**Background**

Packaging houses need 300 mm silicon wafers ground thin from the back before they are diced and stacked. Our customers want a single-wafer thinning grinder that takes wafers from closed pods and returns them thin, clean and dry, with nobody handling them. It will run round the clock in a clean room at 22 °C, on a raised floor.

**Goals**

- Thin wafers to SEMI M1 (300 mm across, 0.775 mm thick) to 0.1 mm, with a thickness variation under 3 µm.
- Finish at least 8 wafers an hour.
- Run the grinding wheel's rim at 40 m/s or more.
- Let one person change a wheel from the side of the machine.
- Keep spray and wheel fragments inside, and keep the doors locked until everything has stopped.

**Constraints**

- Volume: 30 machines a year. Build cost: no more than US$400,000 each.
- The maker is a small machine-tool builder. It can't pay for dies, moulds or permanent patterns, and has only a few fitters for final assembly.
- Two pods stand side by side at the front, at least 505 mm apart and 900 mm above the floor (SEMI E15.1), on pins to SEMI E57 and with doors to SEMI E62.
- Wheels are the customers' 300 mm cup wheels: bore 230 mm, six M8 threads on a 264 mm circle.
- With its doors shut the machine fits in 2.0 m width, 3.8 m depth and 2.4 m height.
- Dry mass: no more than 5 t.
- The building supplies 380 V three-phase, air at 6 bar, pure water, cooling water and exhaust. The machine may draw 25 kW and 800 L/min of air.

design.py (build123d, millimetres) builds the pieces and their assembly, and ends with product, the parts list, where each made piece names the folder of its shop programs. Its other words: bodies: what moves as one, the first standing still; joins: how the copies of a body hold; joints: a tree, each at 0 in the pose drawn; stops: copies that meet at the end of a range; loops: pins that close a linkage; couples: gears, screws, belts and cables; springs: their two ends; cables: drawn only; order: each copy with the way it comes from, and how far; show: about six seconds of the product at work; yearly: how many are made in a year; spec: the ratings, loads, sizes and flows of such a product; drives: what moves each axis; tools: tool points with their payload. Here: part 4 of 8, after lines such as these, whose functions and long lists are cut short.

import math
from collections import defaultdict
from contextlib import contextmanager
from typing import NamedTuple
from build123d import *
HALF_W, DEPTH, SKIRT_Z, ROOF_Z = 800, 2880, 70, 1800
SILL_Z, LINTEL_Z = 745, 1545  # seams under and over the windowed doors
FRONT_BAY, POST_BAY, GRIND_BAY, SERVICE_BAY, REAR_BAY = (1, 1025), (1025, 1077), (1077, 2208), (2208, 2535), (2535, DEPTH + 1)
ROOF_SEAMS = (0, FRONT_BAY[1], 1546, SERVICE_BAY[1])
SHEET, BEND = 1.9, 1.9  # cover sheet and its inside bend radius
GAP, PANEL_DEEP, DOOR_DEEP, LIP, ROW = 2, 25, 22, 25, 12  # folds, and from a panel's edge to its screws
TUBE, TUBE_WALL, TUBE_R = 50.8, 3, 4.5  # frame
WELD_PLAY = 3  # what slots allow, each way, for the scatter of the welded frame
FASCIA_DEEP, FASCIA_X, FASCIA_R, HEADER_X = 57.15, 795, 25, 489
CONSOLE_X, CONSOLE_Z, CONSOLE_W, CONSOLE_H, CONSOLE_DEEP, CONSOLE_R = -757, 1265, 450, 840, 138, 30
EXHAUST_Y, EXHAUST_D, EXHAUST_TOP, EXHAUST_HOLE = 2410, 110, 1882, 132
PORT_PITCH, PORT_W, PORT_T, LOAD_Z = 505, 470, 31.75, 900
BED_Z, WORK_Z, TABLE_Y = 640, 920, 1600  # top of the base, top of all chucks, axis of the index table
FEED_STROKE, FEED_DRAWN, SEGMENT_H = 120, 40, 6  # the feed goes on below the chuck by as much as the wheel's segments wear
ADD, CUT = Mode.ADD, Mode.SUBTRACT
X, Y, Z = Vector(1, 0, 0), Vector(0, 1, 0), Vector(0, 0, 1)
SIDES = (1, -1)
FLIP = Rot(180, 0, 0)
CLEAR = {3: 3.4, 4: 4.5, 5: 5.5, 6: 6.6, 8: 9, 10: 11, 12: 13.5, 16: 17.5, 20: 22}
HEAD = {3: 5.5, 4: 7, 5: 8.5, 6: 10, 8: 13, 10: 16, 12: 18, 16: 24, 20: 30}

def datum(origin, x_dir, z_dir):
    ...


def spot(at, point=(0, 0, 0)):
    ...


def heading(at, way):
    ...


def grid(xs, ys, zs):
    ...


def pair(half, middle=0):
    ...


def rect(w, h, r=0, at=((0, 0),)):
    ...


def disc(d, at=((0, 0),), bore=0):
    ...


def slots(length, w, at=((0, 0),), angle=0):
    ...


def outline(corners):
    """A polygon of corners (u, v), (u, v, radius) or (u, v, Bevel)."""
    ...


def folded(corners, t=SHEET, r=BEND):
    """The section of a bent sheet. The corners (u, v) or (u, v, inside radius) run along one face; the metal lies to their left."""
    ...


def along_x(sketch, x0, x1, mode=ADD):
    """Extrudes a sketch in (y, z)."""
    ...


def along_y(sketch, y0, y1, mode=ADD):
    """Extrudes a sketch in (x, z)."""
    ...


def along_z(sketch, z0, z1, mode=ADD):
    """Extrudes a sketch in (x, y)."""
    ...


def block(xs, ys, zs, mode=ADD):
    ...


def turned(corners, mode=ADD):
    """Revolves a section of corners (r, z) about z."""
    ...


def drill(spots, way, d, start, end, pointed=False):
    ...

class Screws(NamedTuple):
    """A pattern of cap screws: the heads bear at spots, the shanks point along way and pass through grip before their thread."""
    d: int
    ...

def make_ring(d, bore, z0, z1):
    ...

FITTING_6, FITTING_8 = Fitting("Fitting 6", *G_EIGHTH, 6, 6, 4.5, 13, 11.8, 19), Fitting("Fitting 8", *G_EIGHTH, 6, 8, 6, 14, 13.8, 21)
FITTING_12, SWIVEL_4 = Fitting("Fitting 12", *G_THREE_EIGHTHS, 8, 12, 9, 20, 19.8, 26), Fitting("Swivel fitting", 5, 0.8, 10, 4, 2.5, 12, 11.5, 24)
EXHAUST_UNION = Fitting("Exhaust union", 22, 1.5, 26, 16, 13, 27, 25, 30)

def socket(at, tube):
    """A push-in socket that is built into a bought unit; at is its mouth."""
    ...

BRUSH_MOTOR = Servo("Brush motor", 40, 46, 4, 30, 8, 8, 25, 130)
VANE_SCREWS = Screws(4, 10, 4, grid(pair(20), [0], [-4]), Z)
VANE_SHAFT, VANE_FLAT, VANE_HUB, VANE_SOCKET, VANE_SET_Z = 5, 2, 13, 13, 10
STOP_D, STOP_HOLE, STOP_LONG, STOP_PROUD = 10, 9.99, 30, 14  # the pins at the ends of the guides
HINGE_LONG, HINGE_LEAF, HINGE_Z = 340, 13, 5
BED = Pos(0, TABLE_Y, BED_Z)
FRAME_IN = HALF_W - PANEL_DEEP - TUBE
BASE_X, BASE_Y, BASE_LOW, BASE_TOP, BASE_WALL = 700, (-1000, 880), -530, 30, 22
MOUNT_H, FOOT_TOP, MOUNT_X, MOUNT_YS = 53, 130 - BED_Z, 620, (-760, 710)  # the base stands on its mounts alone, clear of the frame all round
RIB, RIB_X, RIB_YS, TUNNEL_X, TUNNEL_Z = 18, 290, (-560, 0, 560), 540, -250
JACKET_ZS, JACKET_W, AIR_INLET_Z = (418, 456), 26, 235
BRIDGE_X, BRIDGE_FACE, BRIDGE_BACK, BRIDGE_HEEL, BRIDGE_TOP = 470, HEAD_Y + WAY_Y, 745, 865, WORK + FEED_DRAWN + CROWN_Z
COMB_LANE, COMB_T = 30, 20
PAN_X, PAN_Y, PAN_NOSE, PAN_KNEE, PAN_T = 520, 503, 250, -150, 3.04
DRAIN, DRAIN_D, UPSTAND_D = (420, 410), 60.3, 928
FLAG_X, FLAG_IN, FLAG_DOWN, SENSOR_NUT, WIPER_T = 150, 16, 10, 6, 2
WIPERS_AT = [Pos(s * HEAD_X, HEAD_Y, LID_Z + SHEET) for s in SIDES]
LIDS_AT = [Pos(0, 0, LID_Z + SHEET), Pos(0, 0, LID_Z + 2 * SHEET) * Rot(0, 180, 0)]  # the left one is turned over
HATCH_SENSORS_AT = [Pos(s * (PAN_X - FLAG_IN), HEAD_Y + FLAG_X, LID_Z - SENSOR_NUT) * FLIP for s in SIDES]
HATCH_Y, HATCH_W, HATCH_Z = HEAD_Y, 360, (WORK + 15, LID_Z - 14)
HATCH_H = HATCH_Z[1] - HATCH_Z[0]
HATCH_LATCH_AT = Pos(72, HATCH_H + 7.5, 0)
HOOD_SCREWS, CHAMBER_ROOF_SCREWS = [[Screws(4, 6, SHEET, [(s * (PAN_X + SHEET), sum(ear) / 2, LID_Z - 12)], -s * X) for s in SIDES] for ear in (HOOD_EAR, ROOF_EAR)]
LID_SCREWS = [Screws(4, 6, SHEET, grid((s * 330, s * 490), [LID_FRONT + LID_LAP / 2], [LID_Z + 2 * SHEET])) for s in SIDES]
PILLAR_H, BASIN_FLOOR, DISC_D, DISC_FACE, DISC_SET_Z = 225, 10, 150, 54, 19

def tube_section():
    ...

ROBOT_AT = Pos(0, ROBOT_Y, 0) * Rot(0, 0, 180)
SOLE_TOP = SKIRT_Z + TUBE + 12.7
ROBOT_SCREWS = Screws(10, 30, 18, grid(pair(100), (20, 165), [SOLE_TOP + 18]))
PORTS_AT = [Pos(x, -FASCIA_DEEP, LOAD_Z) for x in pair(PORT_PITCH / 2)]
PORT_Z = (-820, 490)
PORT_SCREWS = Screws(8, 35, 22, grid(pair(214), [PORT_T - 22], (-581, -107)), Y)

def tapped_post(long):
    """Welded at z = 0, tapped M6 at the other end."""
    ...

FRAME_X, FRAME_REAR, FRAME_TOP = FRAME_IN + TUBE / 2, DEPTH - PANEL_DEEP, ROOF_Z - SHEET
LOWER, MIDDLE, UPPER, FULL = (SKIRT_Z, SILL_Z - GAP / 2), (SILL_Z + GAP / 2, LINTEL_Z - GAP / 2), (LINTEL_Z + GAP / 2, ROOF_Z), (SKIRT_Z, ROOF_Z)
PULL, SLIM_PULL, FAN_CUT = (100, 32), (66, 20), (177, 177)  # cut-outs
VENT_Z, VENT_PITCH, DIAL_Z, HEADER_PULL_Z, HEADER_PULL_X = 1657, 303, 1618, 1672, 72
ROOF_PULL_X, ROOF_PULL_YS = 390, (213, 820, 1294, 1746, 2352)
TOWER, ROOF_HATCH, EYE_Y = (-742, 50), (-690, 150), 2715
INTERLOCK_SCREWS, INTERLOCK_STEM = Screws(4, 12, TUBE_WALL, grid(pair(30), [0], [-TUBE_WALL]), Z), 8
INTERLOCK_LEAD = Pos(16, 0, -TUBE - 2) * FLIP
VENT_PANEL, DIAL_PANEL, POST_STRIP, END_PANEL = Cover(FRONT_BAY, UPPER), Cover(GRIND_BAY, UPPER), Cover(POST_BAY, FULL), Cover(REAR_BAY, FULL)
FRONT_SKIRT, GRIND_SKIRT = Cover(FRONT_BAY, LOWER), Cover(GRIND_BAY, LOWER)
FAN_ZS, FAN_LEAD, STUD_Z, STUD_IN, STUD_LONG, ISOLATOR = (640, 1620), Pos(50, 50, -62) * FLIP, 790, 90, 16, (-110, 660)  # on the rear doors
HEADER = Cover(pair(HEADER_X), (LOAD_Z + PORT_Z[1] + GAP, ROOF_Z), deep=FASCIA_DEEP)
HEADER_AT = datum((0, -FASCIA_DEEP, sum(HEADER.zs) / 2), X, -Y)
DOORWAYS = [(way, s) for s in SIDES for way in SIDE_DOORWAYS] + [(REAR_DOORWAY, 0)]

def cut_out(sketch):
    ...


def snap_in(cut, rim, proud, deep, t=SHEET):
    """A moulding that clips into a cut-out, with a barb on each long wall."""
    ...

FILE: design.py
LOCK_REACH = PANEL_DEEP + TUBE + 0.5


def make_lock_housing():
    with BuildPart() as housing:
        turned([(6.05, -20), (11, -20), (11, 0), (14, 0), (14, 2), (12, 4), (8.05, 4), (8.05, 0), (6.05, 0)])
        along_z(outline([(-1.5, -1.5), (9, -1.5), (9, 9, 8), (-1.5, 9)]), -20, -16, CUT)  # quarter-turn stop
    return housing.part


def make_lock_spindle():
    with BuildPart() as spindle:
        turned([(0, -LOCK_REACH), (6, -LOCK_REACH), (6, 0.05), (8, 0.05), (8, 4), (0, 4)])
        block((0, 8.5), pair(1.5), (-20, -16.05))
        block(pair(1), pair(5), (1, 4), CUT)  # keyway
    return spindle.part


def make_lock_cam():
    with BuildPart() as cam:
        along_z(slots(54, 18, [(18, 0)]), -LOCK_REACH - 4, -LOCK_REACH)
    return cam.part


DIAL_AT, DIAL_PORT = DIAL_PANEL.on_side(1) * Pos(0, DIAL_PANEL.up(DIAL_Z), 0), Pos(0, 0, -22) * FLIP


def make_exhaust_dial():
    with BuildPart() as dial:
        turned([(0, -22), (25, -22), (25, 0), (30, 0), (30, 2), (28, 3), (25, 3), (24, -2), (0, -2)])
        socket(DIAL_PORT, 4)
    return dial.part


# ---------------------------------------------------------------- roof. Datum: the machine's, at the top of the frame
ROOF_AT = Pos(0, 0, FRAME_TOP)
CORNER = (688, 2772)  # the rear roof is notched round the frame's corners
# Over the grinding unit, two screws from inside keep each panel down
ROOF_KEEPERS = {bay: Screws(4, 5, TUBE_WALL, grid((*pair(ROW), *pair(FRAME_X)), [y], [-TUBE_WALL]), Z) for bay, y in ((1, 1290), (2, 1960))}


def roof_panel(s, bay, *openings):
    y0, y1 = ROOF_SEAMS[bay] + GAP / 2, ROOF_SEAMS[bay + 1] - GAP / 2
    with BuildPart() as panel:
        block((s * GAP / 2, s * (HALF_W - PANEL_DEEP - GAP)), (y0, y1), (0, SHEET))
        for opening in (rect(*PULL, at=[(s * ROOF_PULL_X, y) for y in ROOF_PULL_YS if y0 < y < y1]), *openings):
            along_z(opening, 0, SHEET, CUT)
        if bay in ROOF_KEEPERS:
            ROOF_KEEPERS[bay].tap()
    return panel.part


def make_front_roof_right():
    return roof_panel(1, 0)


def make_front_roof_left():
    return roof_panel(-1, 0, disc(13, [TOWER]), rect(84, 84, 3, [ROOF_HATCH]))


def make_middle_roof():
    return roof_panel(1, 1)


def make_grinder_roof():
    return roof_panel(1, 2, disc(EXHAUST_HOLE, [(0, EXHAUST_Y)]))


def make_rear_roof():
    edge = HALF_W - PANEL_DEEP - GAP
    half = [(edge, ROOF_SEAMS[3] + GAP / 2), (edge, CORNER[1]), (*CORNER, 2), (CORNER[0], FRAME_REAR)]
    with BuildPart() as roof:
        along_z(outline(half + [(-c[0], *c[1:]) for c in half[::-1]]), 0, SHEET)
        drill(grid(pair(FRAME_X), [EYE_Y], [0]), Z, CLEAR[16], 0, SHEET)
    return roof.part


def make_blanking_plate():
    with BuildPart() as plate:
        along_z(rect(84, 104, 3, [(-FRAME_IN + 43, ROOF_HATCH[1])]), -3, 0)
    return plate.part


def make_eye_bolt():
    with BuildPart() as bolt:
        turned([(0, -27), (8, -27), (8, 0), (17.5, 0), (17.5, 6), (10, 13), (0, 13)])
        with Locations(Pos(0, 0, 35) * Rot(0, 90, 0)):
            Torus(24.5, 7)
    return bolt.part


def make_tower_pole():
    with BuildPart() as pole:
        turned([(4, -10), (6, -10), (6, 0), (18, 0), (18, 4), (9, 10), (9, 82), (20, 92), (20, 200), (4, 200)])
    return pole.part


def make_tower_lamp():
    with BuildPart() as lamp:
        turned([(0, 0), (20, 0), (20, 37, 1.5), (0, 37)])
    return lamp.part


# ---------------------------------------------------------------- fascia wings. Datum: the middle of the fascia's face; the left one is turned half round
FASCIA_H = ROOF_Z - SKIRT_Z
FASCIA_AT = datum((0, -FASCIA_DEEP, sum(FULL) / 2), X, -Y)
WINGS_AT = [FASCIA_AT, FASCIA_AT * Rot(0, 0, 180)]
WING_SCREWS = Screws(6, 16, TUBE_WALL, grid([FRAME_X], (-690, 0, 690), [0]) + grid([545], pair(FASCIA_H / 2 - 26), [0]), Z).moved(Pos(0, 0, -FASCIA_DEEP - TUBE_WALL))


def wing_face():
    v, edge, r = FASCIA_H / 2, HEADER_X + 1, SHEET + BEND
    along_z(outline([(edge + r, -v), (FASCIA_X, -v, FASCIA_R), (FASCIA_X, v, FASCIA_R), (edge + r, v)]), -SHEET, 0)
    along_y(folded([(edge + LIP, 0), (edge, 0), (edge, 0.75 - PORT_T)]), r - v, v - r)  # pushed, the inner edge comes to bear on the mullion


def make_wing_face_right():
    with BuildPart() as face:
        wing_face()
    return face.part


def make_wing_face_left():
    console = WINGS_AT[1].inverse() * CONSOLE_AT
    with BuildPart() as face:
        wing_face()
        CONSOLE_SCREWS.moved(console).clear()
        drill([spot(console, (*CONSOLE_CABLE, -CONSOLE_DEEP))], -Z, GROMMET_D, 0, SHEET)
    return face.part


def make_wing_rim():
    v, r = FASCIA_H / 2, FASCIA_R - SHEET
    with BuildPart() as rim:
        along_z(folded([(HEADER_X + 1, -v), (FASCIA_X, -v, r), (FASCIA_X, v, r), (HEADER_X + 1, v)]), -FASCIA_DEEP, -SHEET)
    return rim.part


def make_wing_post():
    return tapped_post(FASCIA_DEEP - SHEET)


def make_name_plate():
    with BuildPart() as plate:
        along_z(outline([(305, 677), (740, 677), (765, 832), (330, 832)]), 0, 3)
    return plate.part


# ---------------------------------------------------------------- console. Datum: the middle of its face
CONSOLE_AT = datum((CONSOLE_X, -FASCIA_DEEP - CONSOLE_DEEP, CONSOLE_Z), X, -Y)
CONSOLE_SCREWS = Screws(6, 16, 2 * SHEET, grid((0, 205), pair(398), [-CONSOLE_DEEP - SHEET]), Z)
CONSOLE_BACK_SCREWS = Screws(6, 16, SHEET, grid([-205], pair(398), [-CONSOLE_DEEP]), Z)
CONSOLE_CABLE = (110, -60)
SCREEN_Y, STRIP_Y, STRIP_T, STOP_X, BUTTON_XS = 222, -35, 1.52, -140, (-50, 10, 70, 130)
SCREEN_SCREWS = Screws(4, 6, SHEET, grid(pair(201), pair(120, SCREEN_Y), [-SHEET]), Z)
FLAP_W, FLAP_Y = 368, (-388, -163)
FLAP_HANDLE_SCREWS = Screws(4, 10, SHEET, grid(pair(48), [FLAP_Y[1] - 20], [-SHEET]), Z)


def console_outline(less=0):
    return rect(CONSOLE_W - 2 * less, CONSOLE_H - 2 * less, CONSOLE_R - less)


def button_holes():
    return disc(22.3, [(x, STRIP_Y) for x in (STOP_X, *BUTTON_XS)])


def make_console_face():
    with BuildPart() as face:
        along_z(console_outline(), -SHEET, 0)
        cut_out(rect(382, 316, 2, [(0, SCREEN_Y)]))
        cut_out(button_holes())
        block(pair(FLAP_W / 2 + 1), (FLAP_Y[0] - 0.5, FLAP_Y[1] + 1), (-SHEET, 0), CUT)
        SCREEN_SCREWS.clear()
    return face.part


def make_console_rim():
    """Half of the band round the console."""
    u, v, r = CONSOLE_W / 2, CONSOLE_H / 2, CONSOLE_R - SHEET
    with BuildPart() as rim:
        along_z(folded([(0, -v), (u, -v, r), (u, v, r), (0, v)]), SHEET - CONSOLE_DEEP, -SHEET)
    return rim.part


def make_console_post():
    return tapped_post(CONSOLE_DEEP - 2 * SHEET)


def make_console_back():
    with BuildPart() as back:
        along_z(console_outline(), -CONSOLE_DEEP, SHEET - CONSOLE_DEEP)
        drill([(*CONSOLE_CABLE, -CONSOLE_DEEP)], Z, GROMMET_D, 0, SHEET)
        CONSOLE_SCREWS.clear()
        CONSOLE_BACK_SCREWS.clear()
    return back.part


def make_button_plate():
    with BuildPart() as plate:
        along_z(rect(400, 92, 3, [(0, STRIP_Y)]), 0, STRIP_T)
        along_z(button_holes(), 0, STRIP_T, CUT)
    return plate.part


def make_flap_trim():
    with BuildPart() as trim:
        along_z(rect(FLAP_W + 40, FLAP_Y[1] - FLAP_Y[0] + 42, 12, [(0, sum(FLAP_Y) / 2 - 1)]), 0, STRIP_T)
        block(pair(FLAP_W / 2 + 1), (FLAP_Y[0] - 0.5, FLAP_Y[1] + 1), (0, STRIP_T), CUT)
        block(pair(HINGE_LONG / 2 + 0.5), pair(HINGE_LEAF + 0.5, FLAP_Y[0]), (0, STRIP_T), CUT)
    return trim.part


def make_keyboard_flap():
    with BuildPart() as flap:
        along_z(rect(FLAP_W, FLAP_Y[1] - FLAP_Y[0] - 1, 2, [(0, sum(FLAP_Y) / 2)]), -SHEET, 0)
        FLAP_HANDLE_SCREWS.clear()
    return flap.part


def make_flap_handle():
    (x0, y, _), (x1, _, _) = FLAP_HANDLE_SCREWS.spots
    with BuildPart() as handle:
        with BuildLine():
            FilletPolyline((x0, y, 0), (x0, y, 32), (x1, y, 32), (x1, y, 0), radius=12)
        with BuildSketch(Plane((x0, y, 0))):
            Circle(4.5)
        sweep()
        FLAP_HANDLE_SCREWS.tap()
    return handle.part


def make_keyboard():
    y = FLAP_Y[0] + 100
    with BuildPart() as keyboard:
        along_z(rect(330, 150, 6, [(0, y)]), -SHEET - 14, -SHEET)
        along_z(rect(16, 16, at=[(19 * (i - 7.5), y + 19 * (k - 2)) for i in range(16) for k in range(5)]), -SHEET - 18, -SHEET)
    return keyboard.part


def make_monitor():
    with BuildPart() as monitor:
        along_z(rect(420, 355, 8, [(0, SCREEN_Y)]), 0, 8)
        along_z(rect(380, 314, 3, [(0, SCREEN_Y)]), -55, 0)
        along_z(rect(376, 301, at=[(0, SCREEN_Y)]), 5, 8, CUT)
        SCREEN_SCREWS.tap()
    return monitor.part


def make_monitor_screen():
    with BuildPart() as screen:
        along_z(rect(376, 301, at=[(0, SCREEN_Y)]), 5, 7.5)
    return screen.part


def switch_body(collar):
    with BuildPart() as body:
        turned([(0, -48), (10, -48), (10, -16), (11, -16), (11, 0), *collar, (0, 11)])
    return body.part


def make_button_body():
    return switch_body([(14.75, 0), (14.75, 9), (13, 11)])


def make_stop_body():
    return switch_body([(32, 0), (32, 1.5), (14.75, 1.5), (14.75, 11)])


def make_stop_head():
    with BuildPart() as head:
        turned([(0, 11), (11, 11), (11, 20), (20, 22), (20, 34, 7), (0, 36)])
    return head.part


# ================================================================ electrics and utilities on the bulkhead. Datum of each unit: the middle of its back
POST_YS = (TUBE / 2, sum(POST_BAY) / 2, *SERVICE_BAY, FRAME_REAR - TUBE / 2)
BULKHEAD_Y, BULKHEAD_T, FLOOR_Z = POST_YS[3] + TUBE / 2, 4.76, SKIRT_Z + TUBE
PLATE_Y = BULKHEAD_Y + BULKHEAD_T  # its face in the cabinet
BULKHEAD_SCREWS = Screws(6, 12, BULKHEAD_T, grid(pair(FRAME_X), [PLATE_Y], (200, 935, 1670)), -Y)
LOW_ROW, LOW_DUCT, RAIL_ROW, TOP_DUCT, SIGNAL_ROW, TOP_ROW = ISOLATOR[1], 865, 1010, 1150, 1235, 1560  # heights in the cabinet
DIN_WIDE, DIN_HIGH, DEVICE_FOOT, DRIVE_EAR, SHOULDER, NOSE = 35, 7.5, 5, 13, 0.75, 0.28  # a rail device has its full height to so much of its depth, then a nose
DUCT_LONG, DUCT_WIDE, DUCT_DEEP, DUCT_WALL, DUCT_SLOT, DUCT_PITCH = 1380, 80, 80, 2, 13, 20
WIRING_DUCT_SCREWS = Screws(4, 6, DUCT_WALL, grid((-650, 10, 650), [0], [DUCT_WALL]))
TRAY_Z, TRAY_W, TRAY_H, TRAY_T, TRAY_LONG = BED_Z + TUNNEL_Z - 110, 136, 12, 1.52, TABLE_Y + BASE_Y[1]  # on the floors of the base's side tunnels
TRAYS_AT = [Pos(s * TUNNEL_X, 0, TRAY_Z) for s in SIDES]
TRAY_SCREWS = Screws(6, 12, TRAY_T, grid(pair(40), [TRAY_LONG + TRAY_T], [-14]), -Y)
EARTH_SCREW = Screws(6, 12, 0, [(-150, BASE_Y[1], TRAY_Z + 6 - BED_Z)], -Y)
HEAD_ENTRY_Z, GROMMET_D, GROMMET_RISE = 1300, 40, 13
VALVES_Z, VALVES_LOW, VALVES_TOP = 875, 823, 927  # middle of the valve blocks, and the two faces that have their sockets
UPPER_Z, UPPER_X = 1530, 610  # the blocks that are set and read by hand, just inside the service doors
COOLING_X, COOLING_Z = BRIDGE_X + COMB_LANE, WORK_Z + FEED_DRAWN + sum(JACKET_ZS) / 2  # the cooling valves face the hose combs
VALVES_PLUG = datum((-82, VALVES_TOP - VALVES_Z, 90), X, Y)
MAIN_Y, MID_Y, VACUUM_Y, WATER_Y, AIR_Y = 2496, 2516, 2528, 2538, 2548  # the planes in which the hoses run, between base and bulkhead
RECEIVER_PORTS, PUMP_PORT = [datum((x, -104, 125), X, -Y) for x in pair(210)], datum((150, -104, 125), X, -Y)
FACILITY_AT, FACILITY_W, FACILITY_T, FACILITY_H = Pos(0, BASE_Y[1], -110), 330, 31.75, 60
FACILITY_SCREWS = Screws(8, 45, FACILITY_T, grid(pair(150), [FACILITY_T], [FACILITY_H / 2]), -Y)
FACILITY_PORTS = {s * x: fitting for s in SIDES for x, fitting in ((120, FITTING_12), (90, FITTING_8), (60, FITTING_8))}  # air or pure water, cooling water in, out


def in_cabinet(x, z):
    return datum((x, PLATE_Y, z), -X, Y)


def in_service_bay(x, z):
    return datum((x, BULKHEAD_Y, z), X, -Y)


class Device(NamedTuple):
    w: float
    h: float
    deep: float
    places: list

    def screws(self):
        corners = grid(pair(self.w / 2 - 10), pair(self.h / 2 - 6), [DEVICE_FOOT])
        return Screws(5, 10, DEVICE_FOOT, corners if self.deep > 200 else corners[::3])


WALL_DEVICES = {
    "Main breaker": Device(102, 130, 70, [in_cabinet(*ISOLATOR)]),
    "Spindle inverter": Device(150, 232, 232, [in_cabinet(x, TOP_ROW) for x in pair(180)]),
    "Large servo drive": Device(100, 168, 180, [in_cabinet(0, TOP_ROW)]),
    "Index drive": Device(100, 180, 200, [in_cabinet(20, LOW_ROW)]),
    "Chuck drive": Device(130, 168, 195, [in_cabinet(160, LOW_ROW)]),
    "Small servo drive": Device(90, 168, 195, [in_cabinet(340 + 100 * k, LOW_ROW) for k in range(4)]),
    "Air service unit": Device(154, 247, 108, [in_service_bay(-500, 1080)]),
    "Air dryer": Device(82, 400, 125, [in_service_bay(-650, 1010)]),
    "Air distributor": Device(180, 130, 115, [in_service_bay(-UPPER_X, UPPER_Z)]),
    "Valve island": Device(180, 130, 115, [in_service_bay(-500, VALVES_Z)]),
    "Water valve block": Device(180, 130, 115, [in_service_bay(UPPER_X, UPPER_Z)]),
    "Vacuum valve block": Device(180, 130, 115, [in_service_bay(500, VALVES_Z)]),
    "Water separator": Device(130, 300, 130, [in_service_bay(640, 1200)]),
    "Drain pump": Device(50, 130, 76, [in_service_bay(617, VALVES_Z)]),
    "Cooling valve": Device(70, 100, 76, [in_service_bay(s * COOLING_X, COOLING_Z) * Rot(0, 0, 90 - 90 * s) for s in SIDES]),
}
FLOOR_ROW_Y = 2720  # the screws of this row stay clear of the rear sill
FLOOR_DEVICES = {
    "Vacuum pump": Device(420, 160, 260, [Pos(500, FLOOR_ROW_Y, FLOOR_Z + BULKHEAD_T)]),
    "Air receiver": Device(560, 160, 240, [Pos(-440, FLOOR_ROW_Y, FLOOR_Z + BULKHEAD_T)]),
    "Mains terminal box": Device(120, 160, 90, [Pos(-90, FLOOR_ROW_Y, FLOOR_Z + BULKHEAD_T)]),
}
PUMP_LEAD, PUMP_EXHAUST, INLET_D = Pos(-75, 0, 235), datum((98, 18, 247), Y, -X), 40
EXHAUST_UNION_AT = Pos(220, FLOOR_ROW_Y + PUMP_EXHAUST.position.Y, FLOOR_Z + BULKHEAD_T)  # the pump's wet exhaust leaves the cabinet here, for the building's duct
RAIL_DEVICES = {
    "Circuit breaker": Device(54, 85, 75, [in_cabinet(x, RAIL_ROW) for x in (-200, *range(400, 641, 60))]),
    "Distribution block": Device(100, 90, 60, [in_cabinet(x, RAIL_ROW) for x in (ISOLATOR[0], 270)]),
    "Contactor": Device(55, 114, 130, [in_cabinet(x, RAIL_ROW) for x in (80, 160)]),
    "Pump starter": Device(45, 150, 125, [in_cabinet(0, RAIL_ROW)]),
    "Power supply": Device(85, 125, 128, [in_cabinet(-280, RAIL_ROW)]),
    "Safety relay": Device(45, 100, 115, [in_cabinet(-350, RAIL_ROW)]),
    "Controller": Device(130, 100, 75, [in_cabinet(-440, RAIL_ROW)]),
    "Input output module": Device(45, 100, 75, [in_cabinet(-528 - 46 * k, RAIL_ROW) for k in range(3)]),
    "Terminal row": Device(460, 56, 45, [in_cabinet(-480, LOW_ROW), in_cabinet(0, SIGNAL_ROW)]),
    "Earth terminal row": Device(72, 56, 45, [in_cabinet(-208, LOW_ROW)]),
}
DIN_RAILS = {"Mounting rail": (DUCT_LONG, [in_cabinet(0, RAIL_ROW)]), "Terminal rail": (550, [in_cabinet(-440, LOW_ROW), in_cabinet(0, SIGNAL_ROW)])}
ENTRIES = {  # cut-outs of the bulkhead
    "Motor cable entry": ((146, 30), [in_cabinet(TUNNEL_X, TRAY_Z + 5)]),
    "Signal cable entry": ((146, 30), [in_cabinet(-TUNNEL_X, TRAY_Z + 5)]),
    "Table cable entry": ((146, 30), [in_cabinet(-15, TRAY_Z + 5)]),
    "Head cable entry": ((120, 30), [in_cabinet(s * 168, HEAD_ENTRY_Z) * Rot(0, 0, 90 - 90 * s) for s in SIDES]),
}


def din_screws(long):
    return Screws(4, 6, 1, grid((-596, 0, 596) if long > 1000 else pair(long / 2 - 20), [0], [1]))


def grommets():
    """Where the hoses of receiver and pump pass the bulkhead."""
    return [in_cabinet(at.position.X, at.position.Z + GROMMET_RISE) for at in floor_ports()]

def floor_ports():
    """The sockets of receiver and pump: air in, air out, suction."""
    receiver, pump = (FLOOR_DEVICES[name].places[0] for name in ("Air receiver", "Vacuum pump"))
    return [receiver * at for at in RECEIVER_PORTS] + [pump * PUMP_PORT]


def facility_port(x):
    return Pos(x, MAIN_Y - TABLE_Y - BASE_Y[1], FACILITY_H)


def make_facility_block():
    """The building's lines come up through the raised floor to its six G3/8 inlets (ISO 228). Origin: the middle of its lower edge, on the base."""
    with BuildPart() as manifold:
        block(pair(FACILITY_W / 2), (0, FACILITY_T), (0, FACILITY_H))
        for x, fitting in FACILITY_PORTS.items():
            fitting.port(facility_port(x))
            FITTING_12.port(facility_port(x) * Pos(0, 0, -FACILITY_H) * FLIP)
            drill([facility_port(x).position], -Z, fitting.tube, 0, FACILITY_H)
        FACILITY_SCREWS.clear()
    return manifold.part


def make_bulkhead():
    with BuildPart() as plate:
        block(pair(FRAME_X + 15), (BULKHEAD_Y, PLATE_Y), (FLOOR_Z + 6, FRAME_TOP - TUBE - 2))
        for cut, places in ENTRIES.values():
            along_y(rect(*cut, at=[(at.position.X, at.position.Z) for at in places]), BULKHEAD_Y, PLATE_Y, CUT)
        drill([at.position for at in grommets()], -Y, GROMMET_D, 0, BULKHEAD_T)
        along_y(slots(CLEAR[BULKHEAD_SCREWS.d] + 2 * WELD_PLAY, CLEAR[BULKHEAD_SCREWS.d], [(x, z) for x, _, z in BULKHEAD_SCREWS.spots]), BULKHEAD_Y, PLATE_Y, CUT)
        patterns = [d.screws().moved(at) for d in WALL_DEVICES.values() for at in d.places] + [din_screws(long).moved(at) for long, places in DIN_RAILS.values() for at in places]
        for screws in patterns + [WIRING_DUCT_SCREWS.moved(in_cabinet(0, z)) for z in (LOW_DUCT, TOP_DUCT)]:
            screws.tap(BULKHEAD_T)
    return plate.part


def make_grommet(t):
    """Its groove takes a wall from z = -t to 0."""
    r = GROMMET_D / 2
    with BuildPart() as grommet:
        turned([(r - 6, -t - 3, 2), (r + 1.2, -t - 3, 2), (r + 1.2, -t), (r, -t), (r, 0), (r + 3, 0), (r + 3, 3, 2), (r - 6, 3, 2)])
    return grommet.part


def make_cable_entry(name):
    """A membrane plate, pierced where the cables pass."""
    cut, (at, *_) = ENTRIES[name]
    with BuildPart() as entry:
        snap_in(cut, 6, 4, BULKHEAD_T + 5, BULKHEAD_T)
        for point, d in CROSSINGS:
            x, y, _ = spot(at.inverse(), point)
            if abs(x) < cut[0] / 2 and abs(y) < cut[1] / 2:
                drill([(x, y, 0)], Z, d, *pair(12))
    return entry.part


def make_cable_tray():
    """A shallow channel. It lies in the base, to which its tab is screwed, and reaches forward without touching the frame."""
    u, tab = TRAY_W / 2, TRAY_W / 2 - 6
    with BuildPart() as channel:
        along_y(folded([(-u, TRAY_H), (-u, 0), (u, 0), (u, TRAY_H)], TRAY_T), 10, TRAY_LONG - 10)
        along_x(folded([(10, 0), (TRAY_LONG, 0), (TRAY_LONG, -26)], TRAY_T), -tab, tab)
        TRAY_SCREWS.clear()
    return channel.part


def device_foot(d):
    along_z(rect(d.w, d.h, 2), 0, DEVICE_FOOT)
    d.screws().clear()


def make_drive(d):
    with BuildPart() as drive:
        device_foot(d)
        along_z(rect(d.w, d.h - 2 * DRIVE_EAR, 2), DEVICE_FOOT, d.deep - 10)
        along_z(rect(0.6 * d.w, 0.16 * d.h, at=[(0, k * 0.27 * d.h) for k in (-1, 0, 1)]), DEVICE_FOOT, d.deep)  # keypad, plugs and terminals
        if d.deep > 150:
            along_y(rect(4, 0.25 * d.deep, at=[(x - d.w / 2, 0.17 * d.deep) for x in range(10, d.w, 10)]), *pair(d.h / 2 - DRIVE_EAR), CUT)  # heat sink
    return drive.part


def make_main_breaker(d):
    with BuildPart() as breaker:
        add(make_drive(d))
        along_z(rect(70, 70, 4), d.deep - 10, d.deep + 30)  # rotary drive
        along_z(rect(6, 6), d.deep, DEPTH - PLATE_Y - 24)  # shaft to the handle on the door
    return breaker.part


def make_mains_terminal_box(d):
    with BuildPart() as box:
        device_foot(d)
        along_z(rect(d.w, d.h - 2 * DRIVE_EAR, 8), DEVICE_FOOT, d.deep)
        along_z(disc(INLET_D - 1, bore=24), -30, 0)  # gland for the building's cable, which comes up through the raised floor
    return box.part


def make_wiring_duct():
    with BuildPart() as duct:
        block(pair(DUCT_LONG / 2), pair(DUCT_WIDE / 2), (0, DUCT_DEEP))
        block(pair(DUCT_LONG / 2), pair(DUCT_WIDE / 2 + 0.6), (DUCT_DEEP - 2, DUCT_DEEP))  # beads for the lid
        block(pair(DUCT_LONG / 2), pair(DUCT_WIDE / 2 - DUCT_WALL), (DUCT_WALL, DUCT_DEEP), CUT)
        along_y(rect(DUCT_SLOT, DUCT_DEEP - 9, at=[(x, DUCT_DEEP / 2 - 1.5) for x in range(-660, 661, DUCT_PITCH)]), *pair(DUCT_WIDE), CUT)
        WIRING_DUCT_SCREWS.clear()
    return duct.part


def make_wiring_duct_lid():
    v = DUCT_WIDE / 2
    half = [(v + 2.2, 1.5), (v + 2.2, -5), (v + 0.7, -5), (v + 0.1, -2), (v + 0.7, -2), (v + 0.7, 0)]
    with BuildPart() as lid:
        along_x(outline([(-u, w) for u, w in half] + half[::-1]), *pair(DUCT_LONG / 2))
    return lid.part


def device_sockets(name):
    for at, tube in SOCKETS[name]:
        socket(WALL_DEVICES[name].places[0].inverse() * at, tube)


def make_valve_block(name):
    d = WALL_DEVICES[name]
    with BuildPart() as valves:
        device_foot(d)
        along_z(rect(d.w, VALVES_TOP - VALVES_LOW, 2), DEVICE_FOOT, 76)
        if name == "Air distributor":
            along_z(disc(42, [(x, 0) for x in (-56, 0, 56)]), 76, d.deep)  # regulator, its gauge, pressure switch
        else:
            along_z(rect(16, d.h - 36, at=[(x - d.w / 2, 0) for x in range(20, d.w - 10, 20)]), 76, d.deep)
        extrude(VALVES_PLUG * rect(14, 36), -40)
        device_sockets(name)
    return valves.part


def make_line_unit(name):
    """A small valve or pump that sits in a hose."""
    d = WALL_DEVICES[name]
    with BuildPart() as unit:
        device_foot(d)
        along_z(rect(d.w, d.h - 2 * DRIVE_EAR, 4), DEVICE_FOOT, d.deep)
        device_sockets(name)
    return unit.part


def make_bowl_unit(name):
    """Filter bowls under a head."""
    d = WALL_DEVICES[name]
    count = round(d.w / d.deep + 0.3)
    bowl = min(d.w / count, d.deep) - 12
    with BuildPart() as unit:
        device_foot(d)
        block(pair(d.w / 2), (0.15 * d.h, d.h / 2 - 20), (DEVICE_FOOT, d.deep))
        along_y(disc(bowl, [((k + 0.5) * d.w / count - d.w / 2, d.deep / 2 + 2) for k in range(count)]), 20 - d.h / 2, 0.2 * d.h)
        device_sockets(name)
    return unit.part


def make_vacuum_pump(d):
    with BuildPart() as pump:
        device_foot(d)
        along_z(disc(30, [p[:2] for p in grid(pair(d.w / 2 - 60), pair(42), [0])]), DEVICE_FOOT, 25)  # rubber buffers
        block(pair(d.w / 2 - 40), pair(60), (25, 60))
        along_x(disc(160, [(0, 125)]), 20 - d.w / 2, 60)  # motor
        along_x(disc(190, [(0, 125)]), 60, d.w / 2 - 20)
        along_z(disc(60, [(130, 0)]), 180, d.deep)  # exhaust filter
        extrude(PUMP_PORT * disc(26), -20)
        socket(PUMP_PORT, 12)
        extrude(PUMP_EXHAUST * disc(23), -30)
        socket(PUMP_EXHAUST, EXHAUST_UNION.tube)
        extrude(PUMP_LEAD * rect(90, 90), -45)  # terminal box
    return pump.part


def make_air_receiver(d):
    with BuildPart() as tank:
        along_x(disc(190, [(0, d.deep - 115)]), *pair(d.w / 2 - 20))
        fillet(tank.edges().filter_by(GeomType.CIRCLE), 60)
        along_z(rect(30, 120, at=[(x, 0) for x in pair(170)]), DEVICE_FOOT, 60)
        along_z(disc(20), d.deep - 30, d.deep)  # safety valve
        for at in RECEIVER_PORTS:
            extrude(at * disc(26), -20)
            socket(at, 12)
        device_foot(d)
    return tank.part


def make_din_rail(name):
    long, lip = DIN_RAILS[name][0], DIN_HIGH - 1
    with BuildPart() as rail:
        along_x(folded([(-DIN_WIDE / 2, lip), (-13.5, lip), (-13.5, 0), (13.5, 0), (13.5, lip), (DIN_WIDE / 2, lip)], 1, 0.5), *pair(long / 2))  # IEC 60715
        din_screws(long).clear()
    return rail.part


def make_rail_device(d):
    poles = round(d.w / (6.2 if d.w > 200 else 18))
    with BuildPart() as device:
        block(pair(d.w / 2), pair(d.h / 2), (2.5, SHOULDER * d.deep))
        block(pair(d.w / 2), pair(NOSE * d.h), (2.5, d.deep))
        block(pair(d.w / 2), pair(DIN_WIDE / 2), (0, DIN_HIGH), CUT)
        along_z(rect(4, 5, at=[((k + 0.5) * d.w / poles - d.w / 2, y) for k in range(poles) for y in pair(0.4 * d.h)]), SHOULDER * d.deep - 4, d.deep, CUT)  # wells of the terminal screws
    return device.part


FFU_W, FFU_D, FFU_H, FFU_FILTER = 1175, 575, 140, 50
CEILING_Z = LINTEL_Z + TUBE / 2
FFU_AT = Pos(0, 500, CEILING_Z + SHEET)
FFU_SCREWS, FFU_LEAD = Screws(4, 6, 2, grid(pair(FFU_W / 2 + 12), [0], [2])), datum((540, -FFU_D / 2, 100), X, -Y)


def make_ffu_filter():
    with BuildPart() as panel:
        along_z(rect(FFU_W, FFU_D), 0, FFU_FILTER)
        along_z(rect(FFU_W + 48, 60, 5), 0, FFU_SCREWS.grip)  # lugs
        along_z(rect(FFU_W - 40, FFU_D - 40), 0, 3, CUT)
        FFU_SCREWS.clear()
    return panel.part


def make_ffu_box():
    with BuildPart() as box:
        along_z(rect(FFU_W, FFU_D), FFU_FILTER, FFU_H)
        along_z(rect(FFU_W - 3, FFU_D - 3), FFU_FILTER, FFU_H - 1.5, CUT)
        along_z(disc(266), FFU_FILTER, FFU_H, CUT)
        along_z(rect(280, 24), FFU_H - 4, FFU_H)
        for d in range(86, 266, 16):  # finger guard
            along_z(disc(d, bore=d - 4), FFU_H - 2, FFU_H)
        along_z(disc(70), FFU_FILTER + 20, FFU_H)  # motor
    return box.part


def make_ffu_fan():
    low, top = FFU_FILTER + 20, FFU_H - 10
    with BuildPart() as fan:
        turned([(35.05, low), (177, low), (177, low + 2), (45, low + 2), (45, top - 15), (35.05, top - 15)])
        with BuildSketch(Plane.XY.offset(low)):
            with PolarLocations(140, 7):
                Rectangle(90, 2, rotation=55)
        extrude(amount=top - low)
    return fan.part


# ================================================================ welded frame. Datum of a tube: its middle; of the sheets: the machine's
LOW_Z, TOP_Z = SKIRT_Z + TUBE / 2, FRAME_TOP - TUBE / 2
ROOF_BEAM_YS = (POST_YS[0], ROOF_SEAMS[1] - 10, ROOF_SEAMS[2], *POST_YS[2:4])
FOOT_X, FOOT_YS, FLOOR_BEAM_Y, BOSS_D = 640, (250, POST_YS[3]), 530, 31.75
PARTITION_Y, MULLION_T, MULLION_X = 1030, FASCIA_DEEP - PORT_T, 475
DIVIDER_WALL, DIVIDER_R = 2, 5


def across(*places):
    return X, 2 * FRAME_IN, [(0, y, z) for y, z in places]


def upright(*ys):
    return Z, TOP_Z - LOW_Z - TUBE, grid((FRAME_X, -FRAME_X), ys, [(LOW_Z + TOP_Z) / 2])


def between(ys, z, x=0):
    return Y, ys[1] - ys[0] - TUBE, [(x, sum(ys) / 2, z)]


def handed(name, ys, z):
    return {f"{name} {side}": between(ys, z, s * FRAME_X) for s, side in zip(SIDES, ("right", "left"))}


WHOLE = (-TUBE / 2, FRAME_REAR + TUBE / 2)
MEMBERS = {
    **handed("Bottom rail", WHOLE, LOW_Z),
    "Front sill": across((POST_YS[0], LOW_Z)),
    "Foot beam": across(*[(y, LOW_Z) for y in FOOT_YS]),
    "Front post": upright(POST_YS[0]),
    "Post": upright(POST_YS[1], POST_YS[2], POST_YS[4]),
    "Bulkhead post": upright(POST_YS[3]),
    **handed("Front waist rail", POST_YS[0:2], SILL_Z),
    **handed("Grinder waist rail", POST_YS[1:3], SILL_Z),
    **handed("Front lintel", POST_YS[0:2], LINTEL_Z),
    **handed("Grinder lintel", POST_YS[1:3], LINTEL_Z),
    **handed("Top rail", WHOLE, TOP_Z),
    "Cross beam": across((FLOOR_BEAM_Y, LOW_Z), (POST_YS[4], LOW_Z), (POST_YS[0], LOAD_Z + PORT_Z[1]), *[(y, LINTEL_Z) for y in pair(FFU_D / 2 + 6, FFU_AT.position.Y)], *[(y, TOP_Z) for y in ROOF_BEAM_YS[1:]]),
    "Front head beam": across((POST_YS[0], TOP_Z)),
    "Rear head beam": across((POST_YS[4], TOP_Z)),
    "Front roof beam": between(ROOF_BEAM_YS[0:2], TOP_Z),
    "Middle roof beam": between(ROOF_BEAM_YS[1:3], TOP_Z),
    "Grinder roof beam": between(ROOF_BEAM_YS[2:4], TOP_Z),
}
BOSSES = grid(pair(FOOT_X), FOOT_YS, [LOW_Z]) + grid(pair(FRAME_X), [EYE_Y], [TOP_Z])


def through_frame():
    """The screws whose heads lie inside a tube of the frame; the wall behind has a hole for head and key. They are drilled in the welded frame, from templates."""
    patterns = [WING_SCREWS.moved(at) for at in WINGS_AT] + [HEADER.keeper().moved(HEADER_AT)] + [screws.moved(ROOF_AT) for screws in ROOF_KEEPERS.values()]
    patterns += [INTERLOCK_SCREWS.moved(way.interlock(s)) for way, s in DOORWAYS]
    for s in SIDES:
        patterns += [c.screws().moved(c.on_side(s)) for c in (VENT_PANEL, DIAL_PANEL, POST_STRIP, END_PANEL)]
        patterns += [c.keeper().moved(c.on_side(s)) for c in (FRONT_SKIRT, GRIND_SKIRT)]
    return patterns


def in_member(axis, long, middle, point):
    off = Vector(point) - Vector(middle)
    return all(abs(off.dot(way)) < (long if way == axis else TUBE) / 2 + 0.1 for way in (X, Y, Z))


def frame_member(name):
    axis, long, (middle, *_) = MEMBERS[name]
    home = Pos(-Vector(middle))
    with BuildPart() as tube:
        (along_x if axis == X else along_y if axis == Y else along_z)(tube_section(), *pair(long / 2))
        for screws in through_frame():
            if spots := [p for p in screws.spots if in_member(axis, long, middle, p)]:
                screws._replace(spots=spots).moved(home).clear(TUBE)
        for stem in (way.interlock(s) * INTERLOCK_LEAD for way, s in DOORWAYS):
            if in_member(axis, long, middle, spot(stem, -TUBE / 2 * Z)):
                drill([spot(home * stem)], heading(stem, -Z), INTERLOCK_STEM + 0.5, 0, 2 * TUBE)
        for points, way, d, reach in ((BOSSES, Z, BOSS_D + 0.25, pair(TUBE)), ([(*TOWER, FRAME_TOP)], -Z, 12, (0, 10)), ([(x, BULKHEAD_Y, z) for x, _, z in BULKHEAD_SCREWS.spots], -Y, 6, (0, 10))):
            if spots := [spot(home, p) for p in points if in_member(axis, long, middle, p)]:
                drill(spots, way, d, *reach)
    return tube.part


def make_bottom_rail_right():
    return frame_member("Bottom rail right")


def make_bottom_rail_left():
    return frame_member("Bottom rail left")


def make_front_sill():
    return frame_member("Front sill")


def make_foot_beam():
    return frame_member("Foot beam")


def make_front_post():
    return frame_member("Front post")


def make_post():
    return frame_member("Post")


def make_bulkhead_post():
    return frame_member("Bulkhead post")


def make_front_waist_rail_right():
    return frame_member("Front waist rail right")


def make_front_waist_rail_left():
    return frame_member("Front waist rail left")


def make_grinder_waist_rail_right():
    return frame_member("Grinder waist rail right")


def make_grinder_waist_rail_left():
    return frame_member("Grinder waist rail left")


def make_front_lintel_right():
    return frame_member("Front lintel right")


def make_front_lintel_left():
    return frame_member("Front lintel left")


def make_grinder_lintel_right():
    return frame_member("Grinder lintel right")


def make_grinder_lintel_left():
    return frame_member("Grinder lintel left")


def make_top_rail_right():
    return frame_member("Top rail right")


def make_top_rail_left():
    return frame_member("Top rail left")


def make_cross_beam():
    return frame_member("Cross beam")


def make_front_head_beam():
    return frame_member("Front head beam")


def make_rear_head_beam():
    return frame_member("Rear head beam")


def make_front_roof_beam():
    return frame_member("Front roof beam")


def make_middle_roof_beam():
    return frame_member("Middle roof beam")


def make_grinder_roof_beam():
    return frame_member("Grinder roof beam")


def make_frame_boss():
    return make_ring(BOSS_D, 16, *pair(TUBE / 2))


def make_levelling_foot():
    with BuildPart() as foot:
        turned([(0, 0), (40, 0), (40, 8), (14, 22), (12, 32), (8, 32), (8, 119), (0, 119)])
    return foot.part


def mullion(wide, x):
    """A bar that the load ports are bolted to (BOLTS face, SEMI E63)."""
    with BuildPart() as bar:
        block(pair(wide / 2), (-MULLION_T, 0), PORT_Z)
        drill([p - Vector(x, 0, LOAD_Z) for at in PORTS_AT for p in PORT_SCREWS.moved(at).spots if abs(p.X - x) < wide / 2], Y, PORT_SCREWS.d, 0, FASCIA_DEEP)
    return bar.part


def make_centre_mullion():
    return mullion(101.6, 0)


def make_outer_mullion():
    return mullion(50.8, MULLION_X)


def make_port_divider():
    with BuildPart() as tube:
        along_z(rect(PORT_T, PORT_T, DIVIDER_R), *PORT_Z)
        along_z(rect(PORT_T - 2 * DIVIDER_WALL, PORT_T - 2 * DIVIDER_WALL, DIVIDER_R - DIVIDER_WALL), *PORT_Z, CUT)
    return tube.part


def make_corner_gusset():
    with BuildPart() as gusset:
        along_z(outline([(0, 0), (80, 0), (80, 10), (10, 80), (0, 80)]), -4.76, 0)
    return gusset.part


def make_robot_sole():
    with BuildPart() as sole:
        block(pair(145), (200, FLOOR_BEAM_Y + 15), (FLOOR_Z, SOLE_TOP))
        ROBOT_SCREWS.moved(ROBOT_AT).tap()
    return sole.part


def make_vented_floor():
    with BuildPart() as floor:
        block(pair(280), (10, FLOOR_BEAM_Y + 15), (0, SHEET))
        along_z(slots(130, 14, [(40 * k, y) for k in range(-6, 7) for y in (138, 390)], 90), 0, SHEET, CUT)
    return floor.part


def make_cabinet_floor():
    with BuildPart() as floor:
        block(pair(FRAME_IN - 2), (BULKHEAD_Y - 8, FRAME_REAR - 20), (FLOOR_Z, FLOOR_Z + BULKHEAD_T))
        for d in FLOOR_DEVICES.values():
            d.screws().moved(d.places[0]).tap()
        drill([FLOOR_DEVICES["Mains terminal box"].places[0].position], -Z, INLET_D, 0, BULKHEAD_T)
        drill([EXHAUST_UNION_AT.position], -Z, EXHAUST_UNION.d + 0.5, 0, BULKHEAD_T)
    return floor.part


def make_ceiling():
    with BuildPart() as ceiling:
        block(pair(FRAME_IN - 1), (2, PARTITION_Y - 1), (CEILING_Z, CEILING_Z + SHEET))
        along_z(rect(FFU_W - 40, FFU_D - 40, 5, [(0, FFU_AT.position.Y)]), CEILING_Z, CEILING_Z + SHEET, CUT)
        FFU_SCREWS.moved(FFU_AT).tap()
    return ceiling.part


def make_partition():
    with BuildPart() as wall:
        block(pair(FRAME_IN), (PARTITION_Y, PARTITION_Y + SHEET), (WORK_Z + 130, FRAME_TOP - TUBE))
    return wall.part


# ================================================================ the fitting list
# fit() places a copy, gives it to a body and makes it the next step of the order; it comes in from way, in the coordinates of its place.
# Screws, set screws and union stems in what turns get thread-locking compound, fittings and plugs get sealant
FRAME = "frame"
PLACES, BODIES, ORDER = defaultdict(list), defaultdict(list, {FRAME: []}), []
JOINS, JOINTS, STOPS, LOOPS, COUPLES, DRIVES, TOOLS, MATES, TUBES = [], [], [], [], [], [], [], [], []
SPRINGS, CABLES, CROSSINGS, SOCKETS = [], [], [], defaultdict(list)
OPEN_STEPS = [ORDER]
HERE = Location()


def numbers(v):
    return [round(n, 5) + 0 for n in v]


def place(piece, at, body):
    PLACES[piece].append(at)
    BODIES[body].append(f"{piece}-{len(PLACES[piece])}")
    return BODIES[body][-1]


def step(copies, way=Z, travel=None, path=None, aside=None):
    route = {"path": [numbers(move) for move in path]} if path else {"from": numbers(way), "travel": travel or 300}
    OPEN_STEPS[-1].append({"put": copies, **route, **({"aside": aside} if aside else {})})
    return copies


def fit(piece, at=HERE, body=FRAME, way=Z, travel=None, **joins):
    """joins: weld=copy, press=copy, glue=[copies] and so on."""
    copy, = step([place(piece, at, body)], heading(at, way), travel)
    for kind, others in joins.items():
        JOINS.extend([copy, other, kind] for other in ([others] if isinstance(others, str) else others))
    return copy


def fit_unit(at, *parts, way=Z, travel=None):
    """The parts (piece, body) or (piece, body, place within the unit) of one bought unit."""
    return step([place(piece, at * own[0] if own else at, body) for piece, body, *own in parts], heading(at, way), travel)


def fasten(screws, at=HERE, body=FRAME, deep=0, side=None, aside=None):
    """deep: how far the heads lie under what is round them. side: gives, for a spot, the move that brings its screw in line."""
    s, travel = screws.moved(at), screws.length + deep + 1
    placed = [place(f"Screw M{s.d}x{s.length}", Plane(p, z_dir=-s.way).location, body) for p in s.spots]
    if side:
        for copy, p in zip(placed, screws.spots):
            step([copy], path=[-travel * s.way, heading(at, side(*p))])
    else:
        step(placed, -s.way, travel, aside=aside)


def radially(x, y, _):
    return Vector(x, y, 0)


def from_below(*_):
    return -55 * Y


def round_the_tube(x, y, _):
    return 60 * X if x > FRAME_IN else math.copysign(55, y) * Y


@contextmanager
def group(name, at=HERE, way=Z, travel=None, path=None):
    """What is fitted inside is built aside, and then goes in as one."""
    OPEN_STEPS.append([])
    yield
    steps = OPEN_STEPS.pop()
    OPEN_STEPS[-1].append({"group": name, "steps": steps})
    step(["@" + name], heading(at, way), travel, path)


@contextmanager
def in_weldment():
    """What is fitted inside goes onto the frame while this is still built aside."""
    OPEN_STEPS.append(next(s["steps"] for s in ORDER if s.get("group") == "frame weldment"))
    yield
    OPEN_STEPS.pop()


def joint(name, kind, on, at, axis=Z, span=None, **more):
    """The body that it moves has the joint's name."""
    JOINTS.append({"name": name, "type": kind, "on": on, "moves": name, "at": numbers(at.position), "axis": numbers(heading(at, axis)), **({"range": numbers(span)} if span else {}), **more})


def stop(name, value, a, b):
    STOPS.append({"joint": name, "at": value, "between": [a, b]})


def drive(name, by, rated, peak, speed, brake=False):
    DRIVES.append({"joint": name, "by": list(by), "rated": round(rated, 2), "peak": round(peak, 2), "speed": speed, "brake": brake})


def tool(copy, at, point, kg):
    TOOLS.append({"on": copy, "at": numbers(spot(at, point)), "payload_kg": kg})


def mate(copy, name, at, point, way=Z):
    MATES.append([copy, name, numbers(spot(at, point)), numbers(heading(at, way))])


def fit_slide(s, at, name, on, speed, out=0, brake=False):
    parts = fit_unit(at, (f"{s.name} body", on), (f"{s.name} table", name, s.table_at(out)), travel=20)
    fasten(s.base_screws(), at, on, deep=s.high / 2)
    joint(name, "slide", on, at * s.table_at(out) * Pos(0, 0, 0.6 * s.high), X, (-out, s.stroke - out))
    for end in (-out, s.stroke - out):
        stop(name, end, *parts[::-1])
    drive(name, parts, s.newtons, s.newtons, speed, brake)


def fit_rotary(m, at, grip, name, on, rating, span=None, axis=Z):
    parts = fit_unit(at, (f"{m.name} case", on), (f"{m.name} output", name))
    fasten(m.base_screws(grip), at, on)
    joint(name, "hinge", on, at * Pos(0, 0, 0.75 * m.high), axis, span)
    drive(name, parts, *rating)


def fit_servo(m, at, on, moves):
    parts = fit_unit(at, (f"{m.name} case", on), (f"{m.name} shaft", moves), way=-Z, travel=m.reach + 5)
    fasten(m.screws(), at, on, deep=m.long)
    return parts


def fit_set_screw(d, length, at, tip, way, body, deep=5, side=None):
    screw, out = place(f"Set screw M{d}x{length}", at * Plane(Vector(tip) + way * length, z_dir=way).location, body), heading(at, way)
    step([screw], out, length + deep, side and [(length + deep) * out, side])


def fit_o_ring(o, at, body, way=Z):
    fit(o.name, at * Pos(0, 0, -o.deep / 2), body, way, 10)


def fit_stretched(o, at, body, on):
    """A ring that is stretched over a piece, and grips the floor of its groove."""
    ring = place(o.name, at, body)
    OPEN_STEPS[-1].append({"put": [ring], "in_place": "opened"})
    JOINS.append([ring, on, "press"])


def fit_fitting(f, at, body=FRAME):
    return fit(f.name, at, body, travel=f.long + 2)


def fit_vane(piece, at, name, on, axis=Z, holder=None):
    """A vane actuator with what it turns; a holder that lies between the two goes on first."""
    parts = fit_unit(at, ("Vane actuator case", on), ("Vane actuator shaft", name), way=-Z)
    if holder:
        fasten(VANE_SCREWS, at, on)
    fit(piece, at, name)
    fit_set_screw(3, 4, at, (0, VANE_FLAT, VANE_SET_Z), Y, name)
    joint(name, "hinge", on, at, axis, (0, 90))
    drive(name, parts, 0.8, 0.8, 180)


def fit_scrubber(face, motor, at, name, on, **way_in):
    plate = fit("Scrub disc", at, name)
    fit_set_screw(4, 8, at, (BRUSH_MOTOR.shaft / 2 - 0.5, 0, DISC_SET_Z), X, name, **way_in)
    fit(face, at, name, glue=plate)
    joint(name, "hinge", on, at)
    drive(name, motor, 2.7, 4, 1800)


def fit_guides(g, at, rails, blocks, stops, name, span, casting):
    rows, room = [], g.block_long / 2 + 0.3 * g.wide + HEAD[g.screw] / 2 + 1
    for rail, carriages in zip(rails, blocks):
        rows.append(fit_unit(at, (f"{g.name} rail", FRAME, rail), *[(f"{g.name} carriage", name, c) for c in carriages], way=-Y, travel=40))
        for p in g.screws().spots:  # a carriage that covers the hole is pushed along
            offs = {copy: (rail.inverse() * c).position.X - p[0] for copy, c in zip(rows[-1][1:], carriages)}
            aside = {copy: numbers(heading(at * rail, X) * (math.copysign(room, off) - off)) for copy, off in offs.items() if abs(off) < room}
            fasten(g.screws()._replace(spots=[p]), at * rail, aside=aside)
    for pin, carriage, end in zip(stops, rows[0][1:], span):
        stop(name, end, carriage, fit("Stop pin", at * pin * Pos(0, 0, STOP_PROUD - STOP_LONG), travel=20, press=casting))
    joint(name, "slide", FRAME, at * blocks[0][0], X, span)


def screw_drive(b, at, name, screw, nut, motor, torque, peak, speed):
    joint(f"{name} screw", "hinge", FRAME, Pos(at.position))
    COUPLES.append({"follows": f"{name} screw", "drive": name, "ratio": -360 / b.lead, "between": [screw, nut], "unit": True})
    newtons = 0.9 * 2000 * math.pi / b.lead
    drive(name, motor, round(torque * newtons), round(peak * newtons), speed, brake=True)


def fit_friction_hinge(at, name, fixed, **more):
    leaves = fit_unit(at, ("Hinge fixed leaf", FRAME), ("Hinge moving leaf", name))
    JOINS.append([leaves[0], fixed, "weld"])  # spot welds
    joint(name, "hinge", FRAME, at * Pos(0, 0, HINGE_Z), X, (0, 90), holds_by=leaves, **more)
    for end in (0, 90):
        stop(name, end, *leaves[::-1])
    return leaves[1]


def fit_base():
    mounts = [BED * Pos(p) for p in grid(pair(MOUNT_X), MOUNT_YS, [MOUNT_H - BED_Z])]
    fit("Base", BED)
    step([place("Machine mount", at, FRAME) for at in mounts], -Z, 120)
    for s in SIDES:
        step([place("Nut M20", BED * Pos(s * MOUNT_X, y, FOOT_TOP), FRAME) for y in MOUNT_YS], path=[260 * Z, 200 * s * X])


def fit_chamber():
    with group("chamber"):
        floor = fit("Chamber floor", BED)
        fit("Chamber upstand", BED, weld=floor)
        fit("Drain stub", BED * Pos(*DRAIN, 0), way=-Z, weld=floor)
        walls = [fit("Chamber wall right", BED, weld=floor)]
        walls.append(fit("Chamber wall left", BED, weld=[floor, walls[0]]))
        for s, wall, name in zip(SIDES, walls, ("coarse wheel door", "fine wheel door")):
            at, latch = BED * datum((s * PAN_X, HATCH_Y, HATCH_Z[0]), s * Y, s * X), f"{name} latch"
            leaf = fit_friction_hinge(at, name, wall, after={latch: 90})
            hatch = fit("Wheel door", at, name, -Z, weld=leaf)
            fit("Door flag", at * Pos(s * FLAG_X, HATCH_H - FLAG_DOWN, 0), name, -Z, weld=hatch)
            parts = fit_unit(at * HATCH_LATCH_AT, ("Hatch latch base", FRAME), ("Hatch latch bar", latch))
            JOINS.append([parts[0], wall, "weld"])
            joint(latch, "hinge", FRAME, at * HATCH_LATCH_AT * Pos(0, 0, 4), holds_by=parts)
            fit("Hatch seal", at, way=-Z, glue=wall)


def fit_chamber_roof():
    with group("chamber roof"):
        roof = fit("Chamber roof", BED)
        fit("Chamber baffle", BED, way=-Z, weld=roof)
        for at, wiper in zip(HATCH_SENSORS_AT, WIPERS_AT):
            with group(f"hatch sensor {HATCH_SENSORS_AT.index(at) + 1}", BED * at, travel=50):
                fit("Limit sensor", BED * at)
                fit("Nut M12", BED * at * FLIP, travel=50)
            fit("Nut M12", BED * at * FLIP * Pos(0, 0, SENSOR_NUT + SHEET), travel=50)
            fit("Spindle wiper", BED * wiper, glue=roof)
    for screws in CHAMBER_ROOF_SCREWS:
        fasten(screws, BED)


def fit_chamber_lids():
    with group("chamber hood"):
        fit("Chamber curtain", BED, way=-Z, weld=fit("Chamber hood", BED))
    for screws in HOOD_SCREWS:
        fasten(screws, BED)
    for s, at, wiper, screws in zip(SIDES, LIDS_AT, WIPERS_AT, LID_SCREWS):
        with group(f"chamber lid {SIDES.index(s) + 1}", path=[-113 * Y, 600 * s * X]):
            fit("Spindle wiper", BED * wiper * Pos(0, 0, SHEET) * Rot(0, 0, 180), glue=fit("Chamber lid", BED * at))
        fasten(screws, BED)
